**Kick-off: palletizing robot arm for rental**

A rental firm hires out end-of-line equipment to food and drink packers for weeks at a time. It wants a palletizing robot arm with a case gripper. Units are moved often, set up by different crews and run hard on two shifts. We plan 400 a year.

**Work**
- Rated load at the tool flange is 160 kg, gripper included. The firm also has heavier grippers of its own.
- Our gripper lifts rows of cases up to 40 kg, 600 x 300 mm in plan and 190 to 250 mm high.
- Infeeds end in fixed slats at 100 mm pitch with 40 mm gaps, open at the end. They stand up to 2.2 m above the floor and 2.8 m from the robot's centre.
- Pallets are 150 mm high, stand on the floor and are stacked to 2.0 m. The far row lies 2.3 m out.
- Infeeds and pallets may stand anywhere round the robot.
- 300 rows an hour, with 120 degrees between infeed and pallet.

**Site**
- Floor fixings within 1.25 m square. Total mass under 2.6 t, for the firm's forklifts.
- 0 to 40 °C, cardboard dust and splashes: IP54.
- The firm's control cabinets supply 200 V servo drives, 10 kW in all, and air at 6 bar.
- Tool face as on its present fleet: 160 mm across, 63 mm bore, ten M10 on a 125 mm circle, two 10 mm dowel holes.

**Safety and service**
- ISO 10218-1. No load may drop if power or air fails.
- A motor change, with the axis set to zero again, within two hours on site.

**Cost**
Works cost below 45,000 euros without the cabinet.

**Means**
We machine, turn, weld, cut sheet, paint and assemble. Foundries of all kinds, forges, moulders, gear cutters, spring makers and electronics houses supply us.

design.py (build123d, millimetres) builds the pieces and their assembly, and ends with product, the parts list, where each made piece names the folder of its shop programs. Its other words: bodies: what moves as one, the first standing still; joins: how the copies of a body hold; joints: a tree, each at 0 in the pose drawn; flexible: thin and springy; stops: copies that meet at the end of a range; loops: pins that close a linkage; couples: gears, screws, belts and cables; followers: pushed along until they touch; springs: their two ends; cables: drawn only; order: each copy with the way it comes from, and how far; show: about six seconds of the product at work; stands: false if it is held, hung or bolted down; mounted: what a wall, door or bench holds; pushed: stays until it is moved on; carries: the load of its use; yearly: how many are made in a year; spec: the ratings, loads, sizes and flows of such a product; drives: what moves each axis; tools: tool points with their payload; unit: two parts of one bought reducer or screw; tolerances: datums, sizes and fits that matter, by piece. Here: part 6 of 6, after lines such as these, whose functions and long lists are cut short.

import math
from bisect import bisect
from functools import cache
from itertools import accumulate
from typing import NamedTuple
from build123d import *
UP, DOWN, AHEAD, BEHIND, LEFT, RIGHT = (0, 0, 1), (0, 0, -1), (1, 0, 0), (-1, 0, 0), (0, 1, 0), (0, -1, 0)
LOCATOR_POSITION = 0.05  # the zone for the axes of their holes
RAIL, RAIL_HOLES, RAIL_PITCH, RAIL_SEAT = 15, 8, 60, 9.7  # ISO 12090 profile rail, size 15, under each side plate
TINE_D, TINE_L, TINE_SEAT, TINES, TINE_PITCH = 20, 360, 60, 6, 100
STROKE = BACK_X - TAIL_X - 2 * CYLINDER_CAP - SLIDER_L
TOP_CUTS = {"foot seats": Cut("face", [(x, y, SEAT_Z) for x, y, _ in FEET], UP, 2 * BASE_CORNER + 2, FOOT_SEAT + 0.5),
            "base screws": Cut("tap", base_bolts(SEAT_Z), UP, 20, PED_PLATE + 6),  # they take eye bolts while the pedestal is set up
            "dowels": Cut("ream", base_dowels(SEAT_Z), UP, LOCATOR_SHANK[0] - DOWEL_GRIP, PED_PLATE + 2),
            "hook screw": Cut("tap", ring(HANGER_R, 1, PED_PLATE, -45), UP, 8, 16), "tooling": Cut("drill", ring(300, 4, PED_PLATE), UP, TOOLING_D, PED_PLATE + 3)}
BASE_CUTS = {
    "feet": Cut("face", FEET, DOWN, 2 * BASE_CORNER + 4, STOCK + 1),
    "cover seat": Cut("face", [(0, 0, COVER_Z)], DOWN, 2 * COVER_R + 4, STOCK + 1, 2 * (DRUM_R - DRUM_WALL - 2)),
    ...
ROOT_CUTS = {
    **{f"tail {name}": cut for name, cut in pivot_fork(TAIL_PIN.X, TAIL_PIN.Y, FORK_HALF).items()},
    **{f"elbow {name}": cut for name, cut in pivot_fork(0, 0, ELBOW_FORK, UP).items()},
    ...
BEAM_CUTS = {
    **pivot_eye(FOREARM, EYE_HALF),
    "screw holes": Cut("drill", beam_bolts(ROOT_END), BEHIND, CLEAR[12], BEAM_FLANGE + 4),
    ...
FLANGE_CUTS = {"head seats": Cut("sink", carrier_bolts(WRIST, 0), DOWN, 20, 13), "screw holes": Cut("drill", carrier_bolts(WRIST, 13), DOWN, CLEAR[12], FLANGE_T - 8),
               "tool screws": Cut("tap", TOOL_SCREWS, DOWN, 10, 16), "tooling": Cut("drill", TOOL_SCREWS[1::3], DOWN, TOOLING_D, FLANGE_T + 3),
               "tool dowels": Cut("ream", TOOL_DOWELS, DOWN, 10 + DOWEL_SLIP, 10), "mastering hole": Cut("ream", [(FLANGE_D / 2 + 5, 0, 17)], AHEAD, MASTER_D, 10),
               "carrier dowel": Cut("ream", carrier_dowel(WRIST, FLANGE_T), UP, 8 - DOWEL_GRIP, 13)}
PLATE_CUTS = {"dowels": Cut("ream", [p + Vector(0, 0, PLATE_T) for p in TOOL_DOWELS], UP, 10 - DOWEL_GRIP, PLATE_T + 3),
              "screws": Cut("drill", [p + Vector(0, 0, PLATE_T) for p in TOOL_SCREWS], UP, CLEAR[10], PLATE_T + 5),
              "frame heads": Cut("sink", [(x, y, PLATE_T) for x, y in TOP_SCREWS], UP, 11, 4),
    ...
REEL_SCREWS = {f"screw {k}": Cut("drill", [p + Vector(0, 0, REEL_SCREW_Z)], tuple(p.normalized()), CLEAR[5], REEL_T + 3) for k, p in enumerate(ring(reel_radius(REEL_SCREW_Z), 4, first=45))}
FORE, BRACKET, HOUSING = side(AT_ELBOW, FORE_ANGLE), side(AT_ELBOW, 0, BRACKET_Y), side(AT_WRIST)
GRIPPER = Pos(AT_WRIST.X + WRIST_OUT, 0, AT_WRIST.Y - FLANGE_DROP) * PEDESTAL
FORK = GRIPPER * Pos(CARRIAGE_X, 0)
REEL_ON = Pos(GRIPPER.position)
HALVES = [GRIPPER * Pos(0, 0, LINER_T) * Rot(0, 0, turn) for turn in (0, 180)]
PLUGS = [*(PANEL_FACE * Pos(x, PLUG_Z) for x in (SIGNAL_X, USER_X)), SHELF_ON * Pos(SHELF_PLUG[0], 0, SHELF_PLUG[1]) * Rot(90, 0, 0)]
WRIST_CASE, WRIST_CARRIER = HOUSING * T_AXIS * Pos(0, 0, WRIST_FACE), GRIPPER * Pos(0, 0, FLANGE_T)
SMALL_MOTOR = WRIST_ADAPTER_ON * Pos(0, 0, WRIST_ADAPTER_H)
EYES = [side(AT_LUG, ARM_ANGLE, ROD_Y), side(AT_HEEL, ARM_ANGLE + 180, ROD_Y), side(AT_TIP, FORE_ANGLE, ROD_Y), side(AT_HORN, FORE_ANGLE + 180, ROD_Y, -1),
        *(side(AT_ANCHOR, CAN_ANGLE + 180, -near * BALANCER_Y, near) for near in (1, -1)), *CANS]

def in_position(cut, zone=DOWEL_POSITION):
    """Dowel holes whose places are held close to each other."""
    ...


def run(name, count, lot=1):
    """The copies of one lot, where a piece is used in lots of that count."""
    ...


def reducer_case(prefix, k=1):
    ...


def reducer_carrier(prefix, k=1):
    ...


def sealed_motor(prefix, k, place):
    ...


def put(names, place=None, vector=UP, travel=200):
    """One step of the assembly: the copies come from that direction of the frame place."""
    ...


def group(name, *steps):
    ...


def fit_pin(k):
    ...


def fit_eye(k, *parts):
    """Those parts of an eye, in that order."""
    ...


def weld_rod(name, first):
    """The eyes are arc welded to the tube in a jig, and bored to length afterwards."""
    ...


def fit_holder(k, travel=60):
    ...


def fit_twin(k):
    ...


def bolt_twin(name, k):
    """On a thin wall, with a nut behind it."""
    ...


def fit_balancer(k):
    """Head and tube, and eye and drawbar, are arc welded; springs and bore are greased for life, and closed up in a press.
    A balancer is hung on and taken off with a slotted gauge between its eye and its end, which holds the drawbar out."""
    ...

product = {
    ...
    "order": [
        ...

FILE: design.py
        group("overhead rod", *weld_rod("Overhead rod", 3), *fit_eye(3, "bearing", "pin", "spacer"), *fit_eye(4, "bearing", "spacer")),
        put("@overhead rod", EYES[2], UP, 60), *fit_eye(3, "screw", "cap"),
        group("wrist",
              group("wrist adapter", put("Wrist adapter-1"), put("Pilot O-ring-4", WRIST_CASE, DOWN, 10), put(["Motor O-ring-4", "Grease nipple-4", "Grease plug-4"], WRIST_CASE, UP, 20)),
              put("Wrist housing-1"), put("@wrist adapter", WRIST_CASE, DOWN, 60), put(reducer_case("Wrist") + reducer_carrier("Wrist"), WRIST_CASE, DOWN, 60),
              put("Wrist seal-1", WRIST_CASE, DOWN, 40), put(run("Wrist case screw", 8), WRIST_CASE, DOWN, 110),
              group("wrist motor", *sealed_motor("Wrist motor", 1, SMALL_MOTOR), put("Wrist input-1", SMALL_MOTOR, DOWN, 70), put("Input screw-3", SMALL_MOTOR, DOWN, 40)),
              put("@wrist motor", SMALL_MOTOR, UP, 620), put(run("Wrist motor screw", 4), SMALL_MOTOR, UP, 570),
              group("tool flange", put("Tool flange-1"), put("Flange dowel-1", GRIPPER, UP, 40)),
              put("Outlet plug-3", GRIPPER, DOWN, 30), put("@tool flange", GRIPPER, DOWN, 40), put(run("Flange screw", 6), GRIPPER, DOWN, 60),
              group("drum", put("Spiral drum-1"), *bolt_twin("Twin clamp-3", 3)), put("@drum", GRIPPER, DOWN, 110),
              *(put(name, REEL_ON, cut.out, 25) for name, cut in zip(run("Drum screw", 4), REEL_SCREWS.values())),
              group("shelf", put("Wrist shelf-1"), put(["Round plug-3", "Air bulkhead-1"], PLUGS[2], UP, 30), put(["Plug nut-3", "Bulkhead nut-2"], PLUGS[2], DOWN, 80), *bolt_twin("Lead clamp-1", 4)),
              put("@shelf", HOUSING, UP, 40), put(run("Shelf screw", 2), HOUSING, UP, 90), *fit_holder(3), *fit_twin(1)),
        put("@wrist", HOUSING, AHEAD, 200), *fit_pin(3), *fit_eye(4, "pin", "screw", "cap"),
        *fit_balancer(1), *fit_balancer(2),
        group("top plate",
              put("Gripper plate-1"), put(["Grommet-1", *run("Gripper dowel", 2)], GRIPPER, UP, 30), *fit_twin(2), put(["Clamp body-1", "Clamp ram-1"], GRIPPER, DOWN, 20), put(run("Clamp body screw", 4), GRIPPER, UP, 40),
              group("pad", put("Clamp plate-1"), put("Clamp pad-1", GRIPPER, DOWN, 20)), put("@pad", GRIPPER, DOWN, 20), put(run("Clamp plate screw", 4), GRIPPER, DOWN, 40), put("Spiral liner-1", GRIPPER, UP, 40)),
        put("@top plate", GRIPPER, DOWN, 30), put(run("Gripper washer", 10), GRIPPER, DOWN, 30), put(run("Gripper screw", 10), GRIPPER, DOWN, 50),
        group("gripper frame",
              put("Back plate-1"), put(run("Side plate", 2), GRIPPER, BEHIND, 30), put(run("Rail", 2), GRIPPER, DOWN, 50), put(run("Rail screw", 2 * RAIL_HOLES), GRIPPER, DOWN, 50),
              group("fork", put("Fork carriage-1"), put(run("Guide block", 4), FORK, UP, 30), put(run("Block screw", 16), FORK, DOWN, 70),
                    put(run("Tine", TINES), FORK, AHEAD, 80), put(run("Tine screw", TINES), FORK, DOWN, 20)), put("@fork", GRIPPER, BEHIND, 500),
              put(["Cylinder barrel-1", "Cylinder slider-1"], GRIPPER, UP, 450), put(run("Back plate screw", 8), GRIPPER, AHEAD, 40), put(run("Slider screw", 2), GRIPPER, DOWN, 60),
              put("Tail plate-1", GRIPPER, BEHIND, 30), put("Valve box-1", GRIPPER, UP, 280), put(run("Tail plate screw", 10), GRIPPER, BEHIND, 40)),
        put("@gripper frame", GRIPPER, DOWN, 460), put(run("Top plate screw", 10), GRIPPER, UP, 50),
        *(put(f"Spiral {part}-{k}", half, AHEAD, 280) for part in ("rim", "lid") for k, half in enumerate(HALVES, 1)), *(put(run("Lid screw", 4, k), GRIPPER, UP, 50) for k in (1, 2)),
    ],
    "show": [{"move": {"fork": STROKE}, "seconds": 0.6}, {"move": {"clamp": 50}, "seconds": 0.3}, {"move": {"L": -8, "U": -10}, "seconds": 0.6},
             {"move": {"S": -95, "T": 50, "L": 12, "U": 18}, "seconds": 1.4}, {"move": {"L": 48, "U": 62}, "seconds": 1.1}, {"move": {"clamp": 0}, "seconds": 0.2},
             {"move": {"fork": 0}, "seconds": 0.5}, {"move": {"L": 10, "U": 12}, "seconds": 0.9}, {"move": {"S": 0, "T": 0, "L": 0, "U": 0}, "seconds": 1.3}],
    "tolerances": {"Forearm root": in_position(ROOT_CUTS["beam dowels"]), "Forearm beam": in_position(BEAM_CUTS["dowels"]), "Tool flange": in_position(FLANGE_CUTS["tool dowels"]),
                   "Gripper plate": in_position(PLATE_CUTS["dowels"]), "Pedestal top": in_position(TOP_CUTS["dowels"], LOCATOR_POSITION), "Base": in_position(BASE_CUTS["dowels"], LOCATOR_POSITION)},
    "stands": False,
    "mounted": ["Pedestal foot-1"],
    "spec": {"grams": 2315000, "volts": 200, "watts": 10000, "ip": 54, "mates": [["Tool flange-1", "PCD 125"]]},
}
